**Travel coffee grinder: product brief**

**What and for whom**
- A hand-cranked coffee grinder for campers and travellers who carry whole beans and brew for one or two.
- Electric grinders need power, and kitchen hand mills are too bulky for a rucksack.

**Use**
- One filling: 18 g of beans, about 45 ml. The grounds container holds at least 60 ml.
- Grinds from moka-pot fine to press coarse: a grinding gap of 0.3 to 1.2 mm, in steps of 0.05 mm or less. The setting must not drift during grinding.
- Push on the handle: at most 15 N with hard, light-roast beans.
- If the mill jams, a 30 N push on the handle leaves no permanent bend.
- The grounds container comes off with a straight pull of 5 to 20 N.
- Grinding parts come out for cleaning without tools.

**Packing**
- Packed size at most 185 x 65 x 55 mm, handle included.
- No loose pieces in the pack; container and lid cannot fall off.
- Empty mass at most 350 g.

**Environment and standards**
- Damp campsites, rinsing by hand, daily use.
- Food contact to Regulation (EC) 1935/2004.
- Nothing outside the product has to mate with it.

**Business**
- 30,000 a year.
- Retail price about 65 euros; parts and assembly at most 16 euros.

**Maker**
- A housewares firm with its own machining, plastics moulding, press shop, finishing and assembly. Regular suppliers cover castings, forgings, extrusions, powder-metal parts, heat treatment, springs, woodware, glass, rubber goods and standard fasteners.

## Design

## What the brief asks of the crank

I assume that hard beans need up to 1.5 N m at the burrs. With a direct drive, 15 N then needs a crank radius of at least 1.5 / 15 = 100 mm. Such a crank is far too wide for the pack, so it must fold and stay attached.

A jam puts 30 N on the knob. I design crank and drive for 4 N m, which is 34 N at the radius chosen below.

## Options weighed

| Question | Taken | Alternative | Why it loses |
|---|---|---|---|
| Stowing the crank | Swing over the top, knob under the cup | Fold straight down, knob outward | 25 + 30 + 4.5 + 27.5 = 87 mm wide; 65 allowed |
| | | Lift-off crank | A loose piece in the pack |
| Burrs | Conical | Flat | They rely on throwing the grounds outward; at 90 rpm and 15 mm radius that is 1.3 m/s², about a seventh of gravity |
| Shaft bearing | One plain hub, 38.5 mm long | Plain bush, 10 mm long | Play moves the cone 0.20 mm, over half the radial gap at the finest grind |
| | | Two ball bearings | Cost, and they sit in coffee dust and rinse water |
| Shell wall | 0.5 mm | 1 mm | The shells weigh about 105 g; doubling them takes the mill past 400 g |
| Burr material | Hardened 420 stainless | Alumina | Wears longer, but needs a ceramics supplier and a plastic core to take the drive |

## A column of one diameter

Beans sit above the burrs and grounds fall into a cup below. Cup and body are both 48 mm in diameter. The stack at the burrs sets this: a 36 mm ring, its 39 mm pocket, then a lock ring 46 mm over its grips, inside a 47 mm cup bore.

The body's neck enters the cup by 15 mm. Two ribs on the neck spring the cup's thin mouth by 0.2 mm each, which holds it. Four shallower ribs, with 0.05 mm of play, stop it rocking.

## The fold sets the crank radius

The pivot stands 30 mm behind the axis, beyond the 25 mm radius of the lid, and 132.25 mm above the cup's base. To pass under the cup, the knob (13.5 mm radius) needs an arm longer than 145.75 mm. I make it 148 mm, so the crank radius is 118 mm. After 270.7 degrees the arm rests on the cup, with the knob about 2 mm below the base. There it traps both cup and lid.

Two wave washers, squeezed to 0.55 mm, give the hinge its friction. The pin's shoulder sets that width, not the force of riveting.

Open, the arm sits on an upturned lug of the bracket. At 34 N on the knob the lug takes 34 x 148 / 50.5 = about 100 N sideways and the hinge the difference, 66 N. An ear bends over 10 mm at a section 4.8 mm high and 1 mm thick: 66 x 10 / 0.8 = about 825 MPa if one ear takes it all. Annealed stainless would yield even if both shared it, so bracket and arm are hardened 420.

## Keeping the cone centred

The shaft is 6.94 mm in a 7 mm bore, and the cone's outlet lies 24 mm below the hub. Play there is 0.03 + 0.06 x 24 / 38.5, plus 0.03 in the cone's own bore: about 0.1 mm. The hub, its four spokes and the burr's seat are one moulding, the carrier, pressed into the body. Its bore is reamed true to the seat.

Torque returns through the ring's four keys to the carrier, and through its press fit and two dents in the neck to the hand.

## Setting the grind

A spring pushes the cone down on a nut on the shaft's M6 foot. The burr faces lie at 30 degrees to the axis, so the gap is half the cone's drop. A drop of 0.4 to 2.8 mm gives 0.2 to 1.4 mm. Sixteen clicks a turn move the gap 1/16 x 0.5 = 0.031 mm each; eight would give 0.063 mm and miss the target. A keyed plate with two sprung fingers makes the clicks.

## Pieces and processes at 30,000 a year

| Piece | Material | Process | What it asks |
|---|---|---|---|
| Cup, body, lid | 304 stainless | Deep drawn, trimmed, sized, brushed | Even wall; steps open toward the mouth |
| Bracket, arm | 420 stainless | Progressive die, drilled, hardened, polished | 1.5 mm bend radius; holes drilled after bending |
| Hinge pin, knob spindle | 304 | Cold headed, riveted at assembly | A shoulder to rivet against |
| Drive socket | 304 | Cold formed, riveted | Hollow along its axis; soft enough to rivet |
| Shaft | 420 | Turned, milled, hardened, ground | One journal diameter |
| Burrs | 420 | Powder-injection moulded, hardened; fine bands and cone bore ground | Fine teeth that draw along the axis |
| Carrier, lock ring, click plate | Acetal | Injection moulded | Even walls, draft |
| Adjusting nut | Acetal on a steel nut | Overmoulded | Plastic all round the insert |
| Spring | Stainless wire | Coiled | Guided by the shaft |
| Knob | Beech | Turned, varnished | Grain along the axis |

Bought: M6 nut, DIN 6799 clip, DIN 988 shims and DIN 137 wave washers, all stainless.

The cost limit decides two things here: the plain hub, and burrs that are moulded to shape and ground only where they cut or centre.

## Order of assembly

1. Rivet the socket's key through lid and bracket.
2. Rivet the spindle through knob, washer and arm.
3. Join arm and bracket with wave washers and pin, and roll the pin's tail.
4. Press the carrier into the body. Fit the outer burr and lock ring from below.
5. Drop in the shaft with its clip and thrust washer.
6. From below add seat washer, spring, cone, click plate and nut.
7. Set the grind, push on the cup and put on the lid.

## Check against the brief

| Target | Verdict |
|---|---|
| 18 g (45 ml) of beans | Met: about 60 ml up to the hub's top |
| Grounds 60 ml | Met: about 77 ml below the outlet |
| Gap 0.3 to 1.2 mm, steps 0.05 mm | Met at nominal centring: 0.2 to 1.4 mm, steps 0.031 mm |
| Setting does not drift | To be tested |
| Push 15 N | 1.5 / 0.118 = 12.7 N; the assumed torque is to be tested |
| 30 N on a jammed crank | To be tested; little reserve |
| Cup pull 5 to 20 N | About 9 N estimated; to be tested |
| Cleaning without tools | Met: nut by hand, lock ring by a quarter turn |
| Packed 185 x 65 x 55 mm | Met: about 165 x 59 x 50 mm |
| No loose pieces; cup and lid held | Not shown: the lid is held only while the arm stays folded. The washers' friction must be worked out against the weight of arm and knob, and tested |
| 350 g | Met: about 300 g |
| Damp, rinsing, food contact | Stainless and food-grade acetal chosen for it; migration and corrosion to be tested |
| Daily use | Not shown: wear of burrs, hub and hinge needs an endurance test |
| 16 euros | Not costed; served by direct drive, plain hub, moulded burrs and bought small parts |

Trade-offs, and points still open:

- Steel burrs wear sooner than alumina and must be dried after rinsing.
- Play and flex make the gap uneven at the finest settings, and in the last four clicks before contact the burrs can touch under load. Play alone shifts the gap by 0.1 x cos 30° = 0.09 mm; grinding trials at 0.3 mm must show whether the hub needs a closer fit.
- The peak at the relief of the bracket's ears is an estimated 1,160 MPa against about 1,300 at 4 N m. The soft socket's hexagon may also bed in at that load. The brief allows no permanent bend, so the pressure on the hexagon must be worked out, and the hexagon lengthened or the ears made stronger if either yields.
- The lid clears the body by 0.5 mm all round, and play, flex and roundness may use nearly all of it; their worst sum must be settled before release.
- The cup's grip depends on sized shells; unsized ones could let go at about 4 N, under the 5 N asked, so the drawings must set limits for the sizing.
- The hinge has no latch, and must get one if friction proves too weak. The folded mill cannot stand up.

design.py (build123d, millimetres) builds the pieces and their assembly, and ends with product, the parts list, where each made piece names the folder of its shop programs. Its other words: bodies: what moves as one, the first standing still; joins: how the copies of a body hold; joints: a tree, each at 0 in the pose drawn; holds_by: the pair that keeps a setting, or hand, or load; lifted: off the floor for this move; flexible: thin and springy; stops: copies that meet at the end of a range; followers: pushed along until they touch; springs: their two ends; order: each copy with the way it comes from, and how far; show: about six seconds of the product at work; set: formed after fitting; comes_out: pulls right out; limbs: a latch, tab or flap that bends as part of its piece; yearly: how many are made in a year; spec: the ratings, loads, sizes and flows of such a product; turn: leaves its place by turning.

FILE: design.py
"""Hand coffee grinder with a folding crank."""
from math import atan2, cos, degrees, radians, sin, tan

from build123d import *


# Drawn shells
BODY_D, CUP_H, BOTTOM_R = 48, 69.5, 2
LID_D, LID_H, LID_R, LID_TOP = 50, 13, 1.5, 128
WALL, BODY_H, LIP_D, LIP_R = 0.5, 71.5, 43.8, 1.5  # the body is open below, so that it drains
NECK_D, OVERLAP, SHOULDER_ANGLE, SHOULDER_R = 46.2, 15, 45, 1  # the body's end in the cup
RIBS, RIB_R, RIB_FROM, RIB_GRIP = 2, 3, 3.5, 0.2  # on the neck: they spring the cup's mouth oval, and it pulls off with 9 N
GUIDES, GUIDE_PLAY = 4, 0.05  # lower ribs that steady the cup where the oval keeps its radius
DENTS, DENT_R, DENT_DEPTH, DENT_TO = 2, 2, 1.5, 11.5  # inward ribs of the neck that key the carrier

# Crank
CRANK_R = 118
SHEET, BEND_R, CORNER_R, EDGE = 1, 1.5, 1, 0.5
ARM_W, ARM_H, ARM_TIP, ARM_GAP = 11, 4.5, 6.5, 0.55
PIVOT_X, PIVOT_DROP, EAR_D = -30, 4.5, 7.5  # the pivot lies beyond the lid's rim, and drops below the arm's top
FLOOR_FROM, FLOOR_TO, CHEEK_H, RELIEF_H = -20, 17.5, 8, 3.2
PIN_D, PIN_HEAD_D, PIN_HEAD_H = 3.5, 6.5, 1.8
PIN_TAIL_D, PIN_HOLLOW_D, ROLL_D, ROLL_H = 2.5, 1.6, 4, 0.6  # beyond the pin's shoulder its hollow tail is rolled over the far ear
LUG_X, LUG_R, LUG_PLAY = 21, 1.5, 0.5  # upturned lug that the open arm sits on and drives
WAVE_WASHER = (3.7, 7, ARM_GAP)  # DIN 137 A 3.5 (0.4 thick, 0.7 or more high) as the pin's shoulder squeezes it for the fold's friction
RIVET_PLAY, TAIL_H = 0.2, 1.2  # rivets and their set ends
SOCKET_D, SOCKET_H, SOCKET_DEPTH = 10.5, 13, 11
SOCKET_FLANGE_D, SOCKET_FLANGE_H = 19, 2
KEY_L, KEY_W, KEY_R, KEY_HEAD = 15.2, 5.2, 0.7, 0.9  # slot in lid and bracket that the socket's key fills when riveted, and its head's overhang

# Knob
KNOB_D, KNOB_H, KNOB_TOP_R, RECESS_D = 27, 27, 5, 11
KNOB_NECK_D, KNOB_NECK_H, KNOB_NECK_R, KNOB_FOOT_R = 15, 3, 3, 1.5
KNOB_FLARE_H, KNOB_FLARE_R = 9.5, 4
KNOB_WASHER = (6.1, 12, 0.5)  # DIN 988
RECESS_DEPTH, KNOB_BORE, KNOB_FLOAT = 14, 6.3, 0.6
SPINDLE_D, SPINDLE_HOLE, SPINDLE_HEAD_D, SPINDLE_HEAD_H = 5.8, 4.2, 8.5, 1.8

# Burrs; heights are from the outlet, and a pair of sizes is (lower end, upper end)
RING_D, BURR_H, OUTLET_R = 36, 16, 14.5
SEAT_H, SEAT_ANGLE = 3, 25  # the cone at the ring's foot, which centres it without play and lets go by itself
RING_KEYS, RING_KEY_W = 4, 4
BAND_H, FINISH_H, BAND_ANGLE, CONE_RIM = 6, 4, 30, 1  # the unbroken conical bands of fine teeth, in the ring and on the cone
RING_TEETH, CONE_TEETH, TOOTH_DEPTH, TOOTH_TWIST = 36, 30, (0.1, 1), 6  # they run out at the outlet
TOOTH_FACE, GRIND = 30, 0.2  # the cutting face's angle to the radius, and what is ground off the crests to sharpen them
BREAKERS, BREAKER_TIP_R, BREAKER_ROOT_R, BREAKER_TWIST = 12, (11.4, 13), (13, 15.2), 3  # the ring's coarse teeth
AUGER = [(11.3, FINISH_H), (9.8, 7), (9, BURR_H)]  # radius and height of the cone above its band
KEYHOLE_FROM = 8  # the cone's drive on the shaft's flats; below it a ground bore centres the band
CORING_HUB_R, CORING_R, CORING_H = 5, (12.7, 8.8), 4.5  # hollow under the cone
FLUTES, FLUTE_RAKE, FLUTE_TWIST = 4, 15, 2.5  # twist in degrees a millimetre
FLUTE_START = 57  # puts the crests on the diagonals, where the mould's four slides meet
FLUTE_ROOTS = [(10.8, FINISH_H), (7.8, 8), (6.3, 12), (5.7, BURR_H)]  # radius and height
SETTING = 1  # the cone's drop from burr contact, which is twice the gap between the crests: 0.4 fine to 2.8 coarse

# Carrier and lock ring; heights are from the outlet
DRAFT, MOULD_WALL, MOULD_PLAY, POCKET_PLAY = 0.6, 2, 0.2, 0.3
POCKET_R, POCKET_FROM, THROAT_R, THROAT_H = 19.5, 0.5, 15.5, 17
SLEEVE_TO, PRESS = 46, 0.2  # the sleeve is tight in the body all round and over its whole height
PAD_W, PAD_FROM = 9, 7.5  # grooved pads that take the body's dents
HUB_D, HUB_FROM, HUB_TO, SPOKES, SPOKE_T = 12, 24, 62.5, 4, 2.4
BORE = 7  # reamed in the hub, ground in the cone
LOCK_D, LOCK_TOP, LOCK_BORE, GRIPS, GRIP_R, GRIP_H = 45.2, 5, 32.5, 24, 1, 0.4
RAMPS, RAMP_L, RAMP_W, RAMP_Z = 2, 23, 1.1, 2.5  # bayonet lugs on the pocket
LOCK_LEAD, LOCK_TURN = 6, 90  # left-handed, so that grinding tightens it, and self-locking at under 3 degrees

# Shaft and adjustment
SHAFT_D, SHAFT_L = BORE - 0.06, 92  # the press closes the hub's lower end by 0.02
HEX, HEX_PLAY, HEX_L, POINT, COUNTERSINK = 6, 0.15, 11.5, 1.2, 1
FLATS, FLATS_TO = 5, 33  # two, which run down through the thread, so that cone and plate are keyed before the nut starts
THREAD_D, PITCH, THREAD_L, FOOT_L = 6, 1, 10, 15.5  # M6
NUT_TURNS = (-8, SETTING / PITCH)  # from off the thread to burr contact
GROOVE_D, GROOVE_W, CLIP_D, CLIP_T, CLIP_GAP = 6, 0.75, 12, 0.7, 5.2  # DIN 6799 size 6
SHIM = (7.1, 13, 0.5)  # DIN 988
DISC_D, DISC_T = 26, 2  # the nut's top, as wide as the click plate
PLATE_T, PLATE_HUB_D, PLATE_H = 1.6, 9.6, 4.2
FINGERS, FINGER_FROM, FINGER_W, FINGER_ROOT, FINGER_SLOT = 2, 6, 4, -6, 1  # the plate's leaves
NOSE_R, NOSE_L, NOSE_CIRCLE_R, NOSE_ANGLE = 2.2, 2, 10.5, 45  # on both faces of each finger, drawn 0.24 into the nut
CLICKS, CLICK_R, CLICK_H, CLICK_FLANK = 16, (8.5, 12), 0.8, 20  # the nut's ring of ramps, which meet without lands
NUT_H, NUT_HUB_D, NUT_BORE, WINGS, WING_SPAN, WING_T = 9, 16, 7.5, 4, 24.5, 2.2
INSERT_AF, INSERT_H = 10, 5.2  # ISO 4032 M6
SPRING_D, SPRING_WIRE, SPRING_COILS, SPRING_FREE = 9.4, 0.8, 4, 17

# Sizes and heights that follow
TAPER, SHOULDER_SLOPE = tan(radians(DRAFT)), tan(radians(SHOULDER_ANGLE))
EAR_R, BEND_OUT = EAR_D / 2, BEND_R + SHEET
PIVOT_H, ARM_L = CHEEK_H - EAR_R, CRANK_R - PIVOT_X
BRACKET_W = ARM_W + 2 * (ARM_GAP + SHEET)
PIN_HOLE, TAIL_HOLE = PIN_D + RIVET_PLAY, PIN_TAIL_D + RIVET_PLAY
LUG_W, LUG_H = ARM_W - 2 * SHEET - LUG_PLAY, PIVOT_H + PIVOT_DROP - SHEET
JOURNAL_L = KNOB_WASHER[2] + KNOB_H - RECESS_DEPTH + KNOB_FLOAT
INSIDE_R = BODY_D / 2 - WALL
RING_R = RING_D / 2 - SEAT_H * tan(radians(SEAT_ANGLE))
HUB_FOOT_R = HUB_D / 2 + (HUB_TO - HUB_FROM) * TAPER
BODY_Z = CUP_H - OVERLAP
OUTLET_Z = BODY_Z - EDGE - LOCK_TOP
CONE_Z = OUTLET_Z - SETTING
PLATE_Z = CONE_Z - CONE_RIM - PLATE_H / 2
NUT_Z = PLATE_Z - (PLATE_H + NUT_H) / 2
SPRING_Z = CONE_Z + BURR_H
SEAT_Z = OUTLET_Z + HUB_FROM - SHIM[2]
THRUST_Z = OUTLET_Z + HUB_TO
CLIP_Z = THRUST_Z + SHIM[2]
SOCKET_Z = LID_TOP - WALL - SOCKET_H
SHAFT_Z = SOCKET_Z + SOCKET_DEPTH - SHAFT_L
PIVOT_Z = LID_TOP + PIVOT_H
ARM_TOP = PIVOT_Z + PIVOT_DROP
FOLD_GAP = -PIVOT_X - PIVOT_DROP - BODY_D / 2  # between the cup and the arm hanging plumb
FOLD = 270 + degrees(atan2(FOLD_GAP, PIVOT_Z - BOTTOM_R))  # over the top until the arm meets the cup, the knob under its base
DENT_PLACES = PolarLocations(NECK_D / 2 - DENT_DEPTH + DENT_R, DENTS, 90).locations

UP = (Align.CENTER, Align.CENTER, Align.MIN)
DOWN = (Align.CENTER, Align.CENTER, Align.MAX)


def make_cup():
    with BuildPart() as cup:
        Cylinder(BODY_D / 2, CUP_H, align=UP)
        fillet(cup.edges().sort_by(Axis.Z)[0], BOTTOM_R)
        offset(amount=-WALL, openings=cup.faces().sort_by(Axis.Z)[-1])
    return cup.part


def dents(inset):
    with BuildPart() as ribs, Locations((0, 0, DENT_TO)), Locations(DENT_PLACES):
        Sphere(DENT_R + inset)
        Cylinder(DENT_R + inset, DENT_TO, align=DOWN)
    return ribs.part


def body_form(inset):
    """The solid within the body's outside (inset 0) or inside (inset WALL)."""
    neck_r, top_r = NECK_D / 2 - inset, BODY_D / 2 - inset
    high = OVERLAP + WALL / SHOULDER_SLOPE + inset * tan(radians(SHOULDER_ANGLE / 2))
    low = high - (top_r - neck_r) / SHOULDER_SLOPE
    corners = {(neck_r, inset): LIP_R - inset, (neck_r, low): SHOULDER_R + inset, (top_r, high): SHOULDER_R + WALL - inset}
    ribs = [*PolarLocations(INSIDE_R + RIB_GRIP - RIB_R, RIBS, 180), *PolarLocations(INSIDE_R - GUIDE_PLAY - RIB_R, GUIDES, 180 / GUIDES)]
    with BuildPart() as form:
        with BuildSketch(Plane.XZ) as half:
            Polygon((0, inset), *corners, (top_r, BODY_H), (0, BODY_H), align=None)
            for corner, radius in corners.items():
                fillet(half.vertices().sort_by_distance(corner)[0], radius)
        revolve()
        with Locations((0, 0, RIB_FROM)), Locations(ribs):
            Sphere(RIB_R - inset)
            Cylinder(RIB_R - inset, OVERLAP, align=UP)
        add(dents(inset), mode=Mode.SUBTRACT)
    return form.part


def body_opening():
    """What is pierced out of the body's bottom: all but a stub of its radius."""
    with BuildSketch() as opening:
        Circle(LIP_D / 2)
        with Locations(DENT_PLACES):
            Circle(DENT_R + 1.5 * WALL, mode=Mode.SUBTRACT)
        fillet(opening.vertices(), CORNER_R)
    return opening.sketch


def make_body():
    with BuildPart() as body:
        add(body_form(0))
        add(body_form(WALL), mode=Mode.SUBTRACT)
        extrude(body_opening(), LIP_R, mode=Mode.SUBTRACT)
    return body.part


def key_outline(grow=0):
    """The slot in lid and bracket, grown by so much a side."""
    with BuildSketch() as outline:
        RectangleRounded(KEY_L + 2 * grow, KEY_W + 2 * grow, KEY_R + grow)
    return outline.sketch


def make_lid():
    with BuildPart() as lid:
        Cylinder(LID_D / 2, LID_H, align=DOWN)
        fillet(lid.edges().sort_by(Axis.Z)[-1], LID_R)
        offset(amount=-WALL, openings=lid.faces().sort_by(Axis.Z)[0])
        extrude(key_outline(), -WALL, mode=Mode.SUBTRACT)
    return lid.part


def channel(width, height):
    """Section of a U bent from sheet, its back on the x axis."""
    with BuildSketch() as section:
        with Locations((0, height)):
            RectangleRounded(width, 2 * height, BEND_OUT)
            RectangleRounded(width - 2 * SHEET, 2 * (height - SHEET), BEND_R, mode=Mode.SUBTRACT)
        Rectangle(width, height, align=(Align.CENTER, Align.MIN), mode=Mode.INTERSECT)
    return section.sketch


def bracket_cheek():
    """Side view of a cheek, from its bend upward."""
    with BuildSketch() as cheek:
        Polygon((FLOOR_FROM, BEND_OUT), (FLOOR_TO, BEND_OUT), (FLOOR_TO, CHEEK_H),
                (PIVOT_X, CHEEK_H), (PIVOT_X, RELIEF_H), (FLOOR_FROM, RELIEF_H), align=None)
        with Locations((PIVOT_X, PIVOT_H)):
            Circle(EAR_R)
        for corner in (FLOOR_TO, CHEEK_H), (PIVOT_X + EAR_R, RELIEF_H):
            fillet(cheek.vertices().sort_by_distance(corner)[0], CORNER_R)
        fillet(cheek.vertices().sort_by_distance((FLOOR_FROM, RELIEF_H))[0], SHEET / 2)
    return cheek.sketch


def make_bracket():
    with BuildPart() as bracket:
        extrude(Plane.YZ.offset(FLOOR_FROM) * channel(BRACKET_W, RELIEF_H - SHEET / 2), FLOOR_TO - FLOOR_FROM)
        extrude(Plane.XZ.offset(BRACKET_W / 2) * bracket_cheek(), -SHEET)
        mirror(about=Plane.XZ)
        with BuildSketch(Plane.XZ):  # lug
            add(channel(2 * LUG_X, LUG_H))
            split(bisect_by=Plane.YZ)
        extrude(amount=LUG_W / 2, both=True)
        fillet(bracket.edges().filter_by(Axis.X).group_by(Axis.X)[-1], LUG_R)
        extrude(key_outline(), SHEET, mode=Mode.SUBTRACT)
        with Locations(Plane.XZ.offset(BRACKET_W / 2) * Pos(PIVOT_X, PIVOT_H)):
            CounterBoreHole(TAIL_HOLE / 2, PIN_HOLE / 2, BRACKET_W / 2)
    return bracket.part


def arm_side():
    """Side view of the arm, about its pivot."""
    under, tip = PIVOT_DROP - ARM_H, ARM_L + ARM_TIP
    with BuildSketch() as side:
        Polygon((-EAR_R, under), (tip, under), (tip, PIVOT_DROP), (-EAR_R, PIVOT_DROP), align=None)
        Circle(EAR_R)
        for corner in (tip, under), (EAR_R, under):
            fillet(side.vertices().sort_by_distance(corner)[0], CORNER_R)
    return side.sketch


def make_arm():
    with BuildPart() as arm:
        with BuildSketch(Plane.YZ), Locations((0, PIVOT_DROP)):
            add(channel(ARM_W, PIVOT_DROP + EAR_D), rotation=180)
        extrude(amount=ARM_L + ARM_TIP, both=True)
        extrude(Plane.XZ * arm_side(), ARM_W, both=True, mode=Mode.INTERSECT)
        with Locations(Plane.XZ):
            Hole(PIN_HOLE / 2)
        with Locations((ARM_L, 0)):
            Hole(SPINDLE_HOLE / 2)
    return arm.part


def make_hinge_pin():
    with BuildPart() as pin:
        Cylinder(PIN_HEAD_D / 2, PIN_HEAD_H, align=UP)
        Cylinder(PIN_D / 2, BRACKET_W - SHEET, align=DOWN)
        Cylinder(PIN_TAIL_D / 2, BRACKET_W, align=DOWN)
        with Locations((0, 0, -BRACKET_W)):
            Cylinder(ROLL_D / 2, ROLL_H, align=DOWN)
        rims = pin.edges().sort_by(Axis.Z)
        fillet([rims.first, rims.last], EDGE)
        with Locations((0, 0, SHEET / 2 - BRACKET_W)):
            Cylinder(PIN_HOLLOW_D / 2, SHEET + ROLL_H, align=DOWN, mode=Mode.SUBTRACT)
    return pin.part


def knob_outline():
    """Half section of the knob before it is drilled."""
    neck_r, r = KNOB_NECK_D / 2, KNOB_D / 2
    corners = {(neck_r, 0): KNOB_FOOT_R, (neck_r, KNOB_NECK_H): KNOB_NECK_R, (r, KNOB_FLARE_H): KNOB_FLARE_R, (r, KNOB_H): KNOB_TOP_R}
    with BuildSketch() as half:
        Polygon((0, 0), *corners, (0, KNOB_H), align=None)
        for corner, radius in corners.items():
            fillet(half.vertices().sort_by_distance(corner)[0], radius)
    return half.sketch


def make_knob():
    with BuildPart() as knob:
        revolve(Plane.XZ * knob_outline())
        with Locations((0, 0, KNOB_H)):
            CounterBoreHole(KNOB_BORE / 2, RECESS_D / 2, RECESS_DEPTH)
        chamfer(knob.edges().group_by(Axis.Z)[-1].sort_by(SortBy.RADIUS)[0], EDGE)
    return knob.part


def make_knob_spindle():
    with BuildPart() as spindle:
        Cylinder(SPINDLE_D / 2, JOURNAL_L, align=UP)
        with Locations((0, 0, JOURNAL_L)):
            Cylinder(SPINDLE_HEAD_D / 2, SPINDLE_HEAD_H, align=UP)
        Cylinder((SPINDLE_HOLE - RIVET_PLAY) / 2, SHEET, align=DOWN)
        with Locations((0, 0, -SHEET)):
            Cylinder(SPINDLE_D / 2, TAIL_H, align=DOWN)
        rims = spindle.edges().sort_by(Axis.Z)
        fillet([rims.first, rims.last], EDGE)
    return spindle.part


def make_drive_socket():
    with BuildPart() as socket:
        Cylinder(SOCKET_D / 2, SOCKET_H, align=UP)
        with Locations((0, 0, SOCKET_H)):
            Cylinder(SOCKET_FLANGE_D / 2, SOCKET_FLANGE_H, align=DOWN)
        extrude(Plane.XY.offset(SOCKET_H) * key_outline(), WALL + SHEET)
        extrude(Plane.XY.offset(SOCKET_H + WALL + SHEET) * key_outline(KEY_HEAD), TAIL_H)
        rims = socket.edges().group_by(Axis.Z)
        fillet(rims[0] + rims[-1], EDGE)
        with BuildSketch():
            RegularPolygon(HEX / 2, 6, major_radius=False)
        extrude(amount=SOCKET_DEPTH, mode=Mode.SUBTRACT)
        Cone(HEX / 2 + COUNTERSINK, 0, HEX / 2 + COUNTERSINK, align=UP, mode=Mode.SUBTRACT)
    return socket.part


def make_shaft():
    with BuildPart() as shaft:
        Cylinder(THREAD_D / 2, FOOT_L, align=UP)
        with Locations((0, 0, FOOT_L + EDGE)):
            Cone(THREAD_D / 2, SHAFT_D / 2, EDGE, align=DOWN)
            Cylinder(SHAFT_D / 2, SHAFT_L - FOOT_L - EDGE, align=UP)
        chamfer(shaft.edges().sort_by(Axis.Z).first, EDGE)
        chamfer(shaft.edges().sort_by(Axis.Z).last, POINT)
        with BuildSketch():  # flats that drive cone and click plate
            Circle(SHAFT_D)
            Rectangle(2 * BORE, FLATS, mode=Mode.SUBTRACT)
        extrude(amount=FLATS_TO, mode=Mode.SUBTRACT)
        with BuildSketch(Plane.XY.offset(CLIP_Z - SHAFT_Z)):  # clip groove
            Circle(SHAFT_D)
            Circle(GROOVE_D / 2, mode=Mode.SUBTRACT)
        extrude(amount=GROOVE_W, mode=Mode.SUBTRACT)
        with BuildSketch(Plane.XY.offset(SHAFT_L)):  # hexagon for the socket
            Circle(SHAFT_D)
            RegularPolygon((HEX - HEX_PLAY) / 2, 6, major_radius=False, mode=Mode.SUBTRACT)
        extrude(amount=-HEX_L, mode=Mode.SUBTRACT)
    return shaft.part


def ring_form(play):
    """The outer burr's outside or, with play everywhere but at the seat, its pocket."""
    r, key_r, high = RING_R + play / 2, (RING_D + play) / 2, BURR_H + play
    with BuildPart() as form:
        with BuildSketch(), PolarLocations(0, RING_KEYS // 2, angular_range=180):
            RectangleRounded(2 * key_r, RING_KEY_W + play, EDGE / 2)
        extrude(amount=high, taper=DRAFT)
        Cone(r, r - high * TAPER, high, align=UP)
        Cone(RING_D / 2, RING_D / 2 - high * tan(radians(SEAT_ANGLE)), high, align=UP)
    return form.part


def under_ramps(inner_r, outer_r):
    """What lies under the bayonet's ramps, between two radii."""
    with BuildPart() as ramp:
        with BuildSketch(Plane.XZ), Locations((inner_r, RAMP_Z - LOCK_LEAD / 8)):
            Rectangle(outer_r - inner_r, 2 * LOCK_TOP, align=(Align.MIN, Align.MAX))
        sweep(path=Edge.make_helix(LOCK_LEAD, LOCK_LEAD / 4, POCKET_R, lefthand=True), is_frenet=True)
    with BuildPart() as ramps:
        with PolarLocations(0, RAMPS, 135):
            add(ramp.part)
        Box(RAMP_L, BODY_D, BODY_D, mode=Mode.INTERSECT)
    return ramps.part


def make_carrier():
    sleeve_r, inner_r = INSIDE_R + PRESS / 2, INSIDE_R - MOULD_WALL
    shoulder = CUP_H - OUTLET_Z + WALL / sin(radians(SHOULDER_ANGLE))  # where the body's bore ends
    low, high = ((r, shoulder + (r - INSIDE_R) / SHOULDER_SLOPE) for r in (POCKET_R, sleeve_r))
    brim, bevel = THROAT_H + (inner_r - THROAT_R) / SHOULDER_SLOPE, SLEEVE_TO - MOULD_WALL
    with BuildPart() as spokes:
        with BuildSketch(Plane.XY.offset(THROAT_H)), PolarLocations(BORE / 2, SPOKES, 180 / SPOKES):
            Rectangle(sleeve_r, SPOKE_T, align=(Align.MIN, Align.CENTER))
        extrude(amount=HUB_TO - THROAT_H, taper=DRAFT)
        with BuildSketch(Plane.XZ):
            Polygon((0, HUB_FROM), (HUB_FOOT_R, HUB_FROM), (THROAT_R, THROAT_H), (INSIDE_R - EDGE, brim),
                    (INSIDE_R - EDGE, SLEEVE_TO), (HUB_D / 2 - EDGE, HUB_TO), (0, HUB_TO), align=None)
        revolve(mode=Mode.INTERSECT)
    with BuildPart() as carrier:
        with BuildSketch(Plane.XZ) as outside:
            Polygon((0, 0), (POCKET_R, 0), low, high, (sleeve_r, SLEEVE_TO), (0, SLEEVE_TO), align=None)
            fillet(outside.vertices().sort_by(Axis.Y)[2:4], MOULD_WALL - EDGE)
        revolve()
        with BuildSketch(Plane.XY.offset(PAD_FROM)):
            Circle(NECK_D / 2 - WALL - MOULD_PLAY / 2)
            Rectangle(PAD_W, BODY_D, mode=Mode.INTERSECT)
        extrude(amount=shoulder - PAD_FROM)
        add(Pos(0, 0, BODY_Z - OUTLET_Z) * dents(WALL), mode=Mode.SUBTRACT)
        add(under_ramps(POCKET_R - EDGE, POCKET_R + RAMP_W))
        split(bisect_by=Plane.XY.offset(POCKET_FROM))
        add(ring_form(POCKET_PLAY), mode=Mode.SUBTRACT)
        with BuildSketch(Plane.XZ) as funnel:
            Polygon((0, BURR_H), (THROAT_R, BURR_H), (THROAT_R, THROAT_H), (inner_r, brim),
                    (inner_r + (bevel - brim) * TAPER, bevel), (INSIDE_R - EDGE, SLEEVE_TO), (0, SLEEVE_TO), align=None)
            fillet(funnel.vertices().sort_by_distance((inner_r, brim))[0], MOULD_WALL)
        revolve(mode=Mode.SUBTRACT)
        add(spokes.part)
        with Locations((0, 0, HUB_FROM)):
            Cone(HUB_FOOT_R, HUB_D / 2, HUB_TO - HUB_FROM, align=UP)
        Hole(BORE / 2)
    return carrier.part


def lock_windows():
    """The room under the lock ring's lugs, down through its flange."""
    return under_ramps(POCKET_R, POCKET_R + RAMP_W + POCKET_PLAY)

def make_lock_ring():
    bore_r, high = POCKET_R + RAMP_W + POCKET_PLAY / 2, MOULD_WALL + LOCK_TOP
    with BuildPart() as room:  # between the lugs
        Cone(bore_r, bore_r + LOCK_TOP * TAPER, LOCK_TOP, align=UP)
        Box(RAMP_L, BODY_D, BODY_D, mode=Mode.SUBTRACT)
        Cylinder(POCKET_R + POCKET_PLAY / 2, LOCK_TOP, align=UP)
    with BuildPart() as ring:
        with Locations((0, 0, LOCK_TOP)):
            Cone(LOCK_D / 2 - high * TAPER, LOCK_D / 2, high, align=DOWN)
            Hole(LOCK_BORE / 2)
            chamfer(ring.edges().group_by(Axis.Z)[0], CORNER_R)
            with PolarLocations(LOCK_D / 2 + GRIP_H - GRIP_R, GRIPS):
                Cone(GRIP_R - LOCK_TOP * TAPER, GRIP_R, LOCK_TOP, align=DOWN)
        add(room.part, mode=Mode.SUBTRACT)
        add(lock_windows(), mode=Mode.SUBTRACT)
    return ring.part


def teeth(z, count, crest_r, depth, turn, facing):
    """Saw-toothed section at height z; the cutting faces look anticlockwise in the ring (facing 1) and clockwise on the cone (-1)."""
    tooth = ((crest_r, 0), (crest_r + facing * depth, degrees(depth * tan(radians(TOOTH_FACE)) / crest_r)))
    points = [Vector(r, 0).rotate(Axis.Z, facing * (turn + k * 360 / count + angle)) for k in range(count) for r, angle in tooth]
    with BuildSketch(Plane.XY.offset(z)) as section:
        Polygon(*points[::facing], align=None)
    return section.sketch


def crest(z):
    """The point (r, z) of the cone on which the ground crests of both burrs lie."""
    return OUTLET_R - z * tan(radians(BAND_ANGLE)), z


def fine_teeth(z, count, facing):
    """Section of a band as it is moulded, before its crests are ground."""
    share = z / BAND_H
    depth = TOOTH_DEPTH[0] + share * (TOOTH_DEPTH[1] - TOOTH_DEPTH[0])
    return teeth(z, count, crest(z)[0] - facing * GRIND, depth + GRIND, share * TOOTH_TWIST, facing)


def make_outer_burr(ground=True):
    coarse = [teeth(z, BREAKERS, tip_r, root_r - tip_r, TOOTH_TWIST + turn, 1)
              for z, tip_r, root_r, turn in zip((BAND_H, BURR_H), BREAKER_TIP_R, BREAKER_ROOT_R, (0, BREAKER_TWIST))]
    with BuildPart() as burr:
        add(ring_form(0))
        loft([fine_teeth(z, RING_TEETH, 1) for z in (0, BAND_H)], ruled=True, mode=Mode.SUBTRACT)
        loft(coarse, ruled=True, mode=Mode.SUBTRACT)
        if ground:
            Cone(OUTLET_R, *crest(BAND_H), align=UP, mode=Mode.SUBTRACT)
    return burr.part


def keyhole(d):
    """The hole that slides on the shaft's flats, where the shaft has diameter d."""
    with BuildSketch() as hole:
        Circle((d + MOULD_PLAY) / 2)
        Rectangle(2 * d, FLATS + MOULD_PLAY, mode=Mode.INTERSECT)
    return hole.sketch


def make_inner_burr(ground=True):
    rake = OUTLET_R * tan(radians(FLUTE_RAKE))
    with BuildPart() as flute:  # a left-hand helix: it draws the beans down as the crank turns clockwise
        for root_r, z in FLUTE_ROOTS:
            with BuildSketch(Rot(0, 0, -FLUTE_TWIST * z) * Pos(root_r, 0, z)):
                Polygon((0, 0), (-rake, -OUTLET_R), (OUTLET_R, rake), align=None)
        loft()
    with BuildPart() as burr:
        with BuildSketch(Plane.XZ):
            Polygon((0, FINISH_H), *AUGER, (0, BURR_H), align=None)
        revolve()
        with PolarLocations(0, FLUTES, FLUTE_START):
            add(flute.part, mode=Mode.SUBTRACT)
        loft([fine_teeth(z, CONE_TEETH, -1) for z in (0, FINISH_H)], ruled=True)
        Cylinder(OUTLET_R + 1.5 * GRIND, CONE_RIM, align=DOWN)
        if ground:
            with BuildSketch(Plane.XZ):
                Polygon(crest(FINISH_H), crest(-CONE_RIM), (RING_R, FINISH_H), align=None)
            revolve(mode=Mode.SUBTRACT)
        with BuildSketch(Plane.XZ * Pos(0, -CONE_RIM)) as coring:
            Polygon((CORING_HUB_R, 0), (CORING_R[0], 0), (CORING_R[1], CORING_H), (CORING_HUB_R + CORING_H * TAPER, CORING_H), align=None)
            fillet(coring.vertices().group_by(Axis.Y)[-1], EDGE)
        revolve(mode=Mode.SUBTRACT)
        extrude(Plane.XY.offset(KEYHOLE_FROM) * keyhole(BORE), BURR_H - KEYHOLE_FROM, taper=-DRAFT, mode=Mode.SUBTRACT)
        with Locations((0, 0, KEYHOLE_FROM)):
            Cylinder(BORE / 2, BURR_H, align=DOWN, mode=Mode.SUBTRACT)
    return burr.part


def make_click_plate():
    """Alike on both faces, so that it fits either way up. Only its fingers give as the nut clicks; its hub carries the cone."""
    with BuildPart() as plate:
        Cylinder(DISC_D / 2, PLATE_T)
        Cylinder(PLATE_HUB_D / 2, PLATE_H)
        with PolarLocations(NOSE_CIRCLE_R, FINGERS, NOSE_ANGLE):
            Cylinder(NOSE_R, NOSE_L, rotation=(0, 90, 0))
        Box(2 * DISC_D, 2 * (FINGER_FROM + FINGER_W), DISC_D, mode=Mode.INTERSECT)
        with BuildSketch():
            add(keyhole(THREAD_D))
            with PolarLocations(0, FINGERS), Locations((FINGER_ROOT + DISC_D / 2, FINGER_FROM - FINGER_SLOT / 2)):
                SlotOverall(DISC_D, FINGER_SLOT)
        extrude(amount=PLATE_H, both=True, mode=Mode.SUBTRACT)
        ends = plate.faces().filter_by(Axis.Z).sort_by(Axis.Z)
        chamfer(ends.first.inner_wires().edges() + ends.last.inner_wires().edges(), EDGE / 2)
    return plate.part


def make_nut_insert():
    with BuildPart() as insert:
        with BuildSketch():
            RegularPolygon(INSERT_AF / 2, 6, major_radius=False)
        extrude(amount=INSERT_H)
        Hole(THREAD_D / 2)
    return insert.part


def make_adjusting_nut():
    top = Plane.XY.offset(NUT_H / 2)
    with BuildPart() as groove:
        with BuildSketch(Plane.YZ), Locations((0, NUT_H / 2)):
            half = CLICK_H / tan(radians(CLICK_FLANK))
            Polygon((0, 0), (half, CLICK_H), (-half, CLICK_H), align=None)
        extrude(amount=DISC_D / 2)
    with BuildPart() as nut:
        with BuildSketch(top):
            Circle(CLICK_R[1])
            Circle(CLICK_R[0], mode=Mode.SUBTRACT)
        extrude(amount=CLICK_H)
        with Locations(top):
            Cylinder(DISC_D / 2, DISC_T, align=DOWN)
        with PolarLocations(0, CLICKS, NOSE_ANGLE):
            add(groove.part, mode=Mode.SUBTRACT)
        with BuildSketch(top.offset(-DISC_T)) as grip:
            Circle(NUT_HUB_D / 2)
            with PolarLocations(0, WINGS // 2, angular_range=180):
                SlotOverall(WING_SPAN, WING_T)
            fillet(grip.vertices().sort_by_distance((0, 0))[:2 * WINGS], CORNER_R)
        extrude(amount=DISC_T - NUT_H, taper=DRAFT)
        fillet(nut.faces().filter_by(Axis.Z).sort_by(Axis.Z)[1].inner_wires()[0].edges(), EDGE)
        Hole(NUT_BORE / 2)
        with Locations((0, 0, -INSERT_H / 2)):
            add(make_nut_insert(), mode=Mode.SUBTRACT)
    return nut.part


def make_washer(bore, outside, thickness):
    with BuildPart() as washer:
        Cylinder(outside / 2, thickness, align=UP)
        Hole(bore / 2)
    return washer.part


def make_spring():
    return make_washer(SPRING_D - 2 * SPRING_WIRE, SPRING_D, SEAT_Z - SPRING_Z)


def make_clip():
    with BuildPart() as clip:
        add(make_washer(GROOVE_D, CLIP_D, CLIP_T))
        with Locations((CLIP_D / 2, 0)):
            Box(CLIP_D, CLIP_GAP, CLIP_T, align=UP, mode=Mode.SUBTRACT)
    return clip.part


if __name__ == "__main__":
    shim, wave_washer = make_washer(*SHIM), make_washer(*WAVE_WASHER)
    assembly = Compound(children=[
        Location() * make_cup(),  # Cup-1
        Location((0, 0, BODY_Z)) * make_body(),  # Body-1
        Location((0, 0, OUTLET_Z)) * make_carrier(),  # Carrier-1
        Location((0, 0, OUTLET_Z)) * make_outer_burr(),  # Outer burr-1
        Location((0, 0, OUTLET_Z)) * make_lock_ring(),  # Lock ring-1
        Location((0, 0, SHAFT_Z)) * make_shaft(),  # Shaft-1
        Location((0, 0, CLIP_Z)) * make_clip(),  # Clip-1
        Location((0, 0, THRUST_Z)) * shim,  # Thrust washer-1
        Location((0, 0, SEAT_Z)) * shim,  # Thrust washer-2
        Location((0, 0, SPRING_Z)) * make_spring(),  # Spring-1
        Location((0, 0, CONE_Z)) * make_inner_burr(),  # Inner burr-1
        Location((0, 0, PLATE_Z)) * make_click_plate(),  # Click plate-1
        Location((0, 0, NUT_Z)) * make_adjusting_nut(),  # Adjusting nut-1
        Location((0, 0, NUT_Z - INSERT_H / 2)) * make_nut_insert(),  # Nut insert-1
        Location((0, 0, SOCKET_Z)) * make_drive_socket(),  # Drive socket-1
        Location((0, 0, LID_TOP)) * make_lid(),  # Lid-1
        Location((0, 0, LID_TOP)) * make_bracket(),  # Bracket-1
        Location((PIVOT_X, -BRACKET_W / 2, PIVOT_Z), (90, 0, 0)) * make_hinge_pin(),  # Hinge pin-1
        *[Location((PIVOT_X, side * ARM_W / 2, PIVOT_Z), (-90 * side, 0, 0)) * wave_washer for side in (-1, 1)],  # Wave washer
        Location((PIVOT_X, 0, PIVOT_Z)) * make_arm(),  # Arm-1
        Location((CRANK_R, 0, ARM_TOP)) * make_knob_spindle(),  # Knob spindle-1
        Location((CRANK_R, 0, ARM_TOP)) * make_washer(*KNOB_WASHER),  # Knob washer-1
        Location((CRANK_R, 0, ARM_TOP + KNOB_WASHER[2])) * make_knob(),  # Knob-1
    ])

STAINLESS = {"material": "stainless steel 304", "finish": "stainless steel"}
BRUSHED = {**STAINLESS, "finish": "brushed stainless steel"}
POLISHED = {**STAINLESS, "finish": "polished stainless steel"}
ACETAL = {"material": "acetal (POM)", "finish": "white plastic"}
HARDENED = {"material": "stainless steel 420"}  # arm, bracket and shaft are hardened to bear a hand that leans on the knob
BURR = {**STAINLESS, **HARDENED}
ABOVE, BELOW = [0, 0, 1], [0, 0, -1]
CONE_RANGE = [SHAFT_Z - SPRING_Z, SETTING]  # from off the shaft's foot to burr contact
FINGER_Y, SLOT_Y = FINGER_FROM + FINGER_W / 2, FINGER_FROM - FINGER_SLOT / 2
FINGER_BEND = degrees((CLICK_H + NOSE_R - PLATE_H / 2) / (NOSE_CIRCLE_R * cos(radians(NOSE_ANGLE)) - FINGER_ROOT))

product = {
    "name": "Hand coffee grinder with folding crank",
    "yearly": 30000,
    "pieces": {
        "Cup": {"folder": "cup", **BRUSHED, "flexible": True},  # only its thin mouth springs, by RIB_GRIP over each rib
        "Body": {"folder": "body", **BRUSHED},
        "Lid": {"folder": "lid", **BRUSHED},
        "Bracket": {"folder": "bracket", **POLISHED, **HARDENED},
        "Arm": {"folder": "arm", **POLISHED, **HARDENED},
        "Hinge pin": {"folder": "hinge_pin", **POLISHED, "set": True},
        "Knob spindle": {"folder": "knob_spindle", **STAINLESS, "set": True},
        "Drive socket": {"folder": "drive_socket", **STAINLESS, "set": True},
        "Knob": {"folder": "knob", "material": "beech", "finish": "beech"},
        "Shaft": {"folder": "shaft", **STAINLESS, **HARDENED},
        "Carrier": {"folder": "carrier", **ACETAL},
        "Lock ring": {"folder": "lock_ring", **ACETAL},
        "Outer burr": {"folder": "outer_burr", **BURR},
        "Inner burr": {"folder": "inner_burr", **BURR},
        "Click plate": {"folder": "click_plate", **ACETAL, "flexible": True},  # a leaf spring, PLATE_T thick, round a hub
        "Adjusting nut": {"folder": "adjusting_nut", **ACETAL},
        "Spring": {"folder": "spring", **STAINLESS},
        "Nut insert": {"bought": "ISO4032 M6", **STAINLESS},
        "Clip": {"bought": "DIN6799 6", **STAINLESS},
        "Thrust washer": {"bought": "shim washer DIN 988 7 x 13 x 0.5", **STAINLESS},
        "Wave washer": {"bought": "wave spring washer DIN 137 A 3.5, 3.7 x 7 x 0.4", **STAINLESS},
        "Knob washer": {"bought": "shim washer DIN 988 6 x 12 x 0.5", **STAINLESS},
    },
    "bodies": {
        "body": ["Body-1"],
        "cup": ["Cup-1"],
        "shaft": ["Shaft-1", "Clip-1", "Thrust washer-1"],
        "lock": ["Lock ring-1"],
        "cone": ["Inner burr-1", "Spring-1"],
        "plate": ["Click plate-1"],
        "nut": ["Adjusting nut-1", "Nut insert-1"],
        "lid": ["Drive socket-1", "Lid-1", "Bracket-1", "Hinge pin-1", "Wave washer-1", "Wave washer-2"],
        "arm": ["Arm-1", "Knob spindle-1", "Knob washer-1"],
        "knob": ["Knob-1"],
    },
    "joins": [
        ["Carrier-1", "Body-1", "press"],
        ["Adjusting nut-1", "Nut insert-1", "overmould"],
        ["Drive socket-1", "Bracket-1", "stake"],
        ["Hinge pin-1", "Bracket-1", "stake"],
        ["Knob spindle-1", "Arm-1", "stake"],
    ],
    "joints": [
        {"name": "crank", "type": "hinge", "on": "body", "moves": "shaft", "at": [0, 0, THRUST_Z], "axis": BELOW},
        {"name": "lid", "type": "slide", "on": "shaft", "moves": "lid", "at": [0, 0, SOCKET_Z], "axis": ABOVE, "range": [0, 25], "comes_out": True},
        {"name": "fold", "type": "hinge", "on": "lid", "moves": "arm", "at": [PIVOT_X, 0, PIVOT_Z], "axis": [0, -1, 0], "range": [0, FOLD],
         "holds_by": ["Wave washer-1", "Arm-1"], "lifted": True},  # both wave washers hold the arm
        {"name": "knob", "type": "hinge", "on": "arm", "moves": "knob", "at": [CRANK_R, 0, ARM_TOP], "axis": ABOVE},
        {"name": "grind", "type": "screw", "on": "shaft", "moves": "nut", "at": [0, 0, NUT_Z], "axis": ABOVE, "pitch": PITCH,
         "range": [360 * turns for turns in NUT_TURNS], "holds_by": ["front finger", "Adjusting nut-1"], "comes_out": True},
        {"name": "plate", "type": "slide", "on": "shaft", "moves": "plate", "at": [0, 0, PLATE_Z], "axis": ABOVE, "range": CONE_RANGE, "comes_out": True},
        {"name": "cone", "type": "slide", "on": "shaft", "moves": "cone", "at": [0, 0, CONE_Z], "axis": ABOVE, "range": CONE_RANGE, "comes_out": True},
        {"name": "lock", "type": "screw", "on": "body", "moves": "lock", "at": [0, 0, OUTLET_Z], "axis": ABOVE, "pitch": -LOCK_LEAD,
         "range": [0, LOCK_TURN], "holds_by": ["Lock ring-1", "Carrier-1"], "comes_out": True},
        {"name": "cup", "type": "turn-slide", "on": "body", "moves": "cup", "at": [0, 0, CUP_H], "axis": BELOW, "range": {"slide": [0, 45], "turn": [-180, 180]},
         "holds_by": ["Body-1", "Cup-1"], "comes_out": True, "lifted": True},
    ],
    "stops": [
        {"joint": "fold", "at": 0, "between": ["Arm-1", "Bracket-1"]},
        {"joint": "fold", "at": FOLD, "between": ["Arm-1", "Cup-1"]},
        {"joint": "lid", "at": 0, "between": ["Drive socket-1", "Shaft-1"]},
        {"joint": "cup.slide", "at": 0, "between": ["Cup-1", "Body-1"]},
        {"joint": "lock", "at": 0, "between": ["Lock ring-1", "Outer burr-1"]},
        {"joint": "cone", "at": SETTING, "between": ["Inner burr-1", "Outer burr-1"]},
    ],
    "limbs": [
        {"name": "back finger", "of": "Click plate-1", "box": [[FINGER_ROOT, SLOT_Y, -PLATE_H], [DISC_D, DISC_D, PLATE_H]],
         "at": [FINGER_ROOT, FINGER_Y, PLATE_Z], "axis": [0, -1, 0], "range": [0, FINGER_BEND]},
        {"name": "front finger", "of": "Click plate-1", "box": [[-DISC_D, -DISC_D, -PLATE_H], [-FINGER_ROOT, -SLOT_Y, PLATE_H]],
         "at": [-FINGER_ROOT, -FINGER_Y, PLATE_Z], "axis": [0, 1, 0], "range": [0, FINGER_BEND]},
    ],
    "followers": [
        {"joint": "back finger", "between": ["back finger", "Adjusting nut-1"], "toward": -1},
        {"joint": "front finger", "between": ["front finger", "Adjusting nut-1"], "toward": -1},
        {"joint": "plate", "between": ["Click plate-1", "Adjusting nut-1"], "toward": -1},
        {"joint": "cone", "between": ["Inner burr-1", "Click plate-1"], "toward": -1},
    ],
    "springs": [{"copy": "Spring-1", "from": ["cone", [0, 0, SPRING_Z]], "to": ["body", [0, 0, SEAT_Z]]}],
    "order": [
        {"put": ["Body-1"]},
        {"put": ["Carrier-1"], "from": ABOVE, "travel": 80},
        {"put": ["Outer burr-1"], "from": BELOW, "travel": 20},
        {"put": ["Lock ring-1"], "from": BELOW, "travel": 10, "turn": {"at": [0, 0, OUTLET_Z], "axis": ABOVE, "angle": LOCK_TURN}},
        {"group": "shaft", "steps": [
            {"put": ["Shaft-1"]},
            {"put": ["Clip-1"], "from": [-1, 0, 0], "travel": 15},
            {"put": ["Thrust washer-1"], "from": BELOW, "travel": 80}]},
        {"put": ["@shaft"], "from": ABOVE, "travel": 90},
        {"put": ["Thrust washer-2"], "from": BELOW, "travel": 45},
        {"put": ["Spring-1"], "from": BELOW, "travel": 45},
        {"put": ["Inner burr-1"], "from": BELOW, "travel": 35},
        {"put": ["Click plate-1"], "from": BELOW, "travel": 20},
        {"group": "nut", "steps": [
            {"put": ["Nut insert-1"]},
            {"put": ["Adjusting nut-1"], "from": BELOW, "travel": 15}]},  # not pushed on, but moulded round the insert
        {"put": ["@nut"], "from": BELOW, "travel": 15},
        {"put": ["Cup-1"], "from": BELOW, "travel": 35},
        {"group": "arm", "steps": [
            {"put": ["Arm-1"]},
            {"put": ["Knob washer-1"], "from": ABOVE, "travel": 10},
            {"put": ["Knob-1"], "from": ABOVE, "travel": 10},
            {"put": ["Knob spindle-1"], "from": ABOVE, "travel": 35}]},
        {"group": "crank", "steps": [
            {"put": ["Drive socket-1"]},
            {"put": ["Lid-1"], "from": ABOVE, "travel": 20},
            {"put": ["Bracket-1"], "from": ABOVE, "travel": 10},
            {"put": ["@arm"], "from": ABOVE, "travel": 15},
            {"put": ["Wave washer-1", "Wave washer-2"], "from": ABOVE, "travel": 15},
            {"put": ["Hinge pin-1"], "from": [0, -1, 0], "travel": 25}]},
        {"put": ["@crank"], "from": ABOVE, "travel": 20},
    ],
    "show": [
        {"move": {"crank": 1080, "knob": 1080}, "seconds": 2.5, "steady": True},
        {"move": {"cup.slide": 45, "lid": 25}, "seconds": 0.8},
        {"move": {"grind": -630}, "seconds": 1},
        {"move": {"cup.slide": 0, "lid": 0}, "seconds": 0.7},
        {"move": {"fold": FOLD}, "seconds": 1.5},
    ],
    "spec": {
        "size": [165, 50, 164],
        "grams": 300,
        "loads": [{"joint": "crank", "newton_metres": 4}],
        "work": [{"drive": "crank", "by": "hand", "out": "crank", "travel": 360, "newtons": 1500}],  # the cone works, turning as one with the crank
    },
}
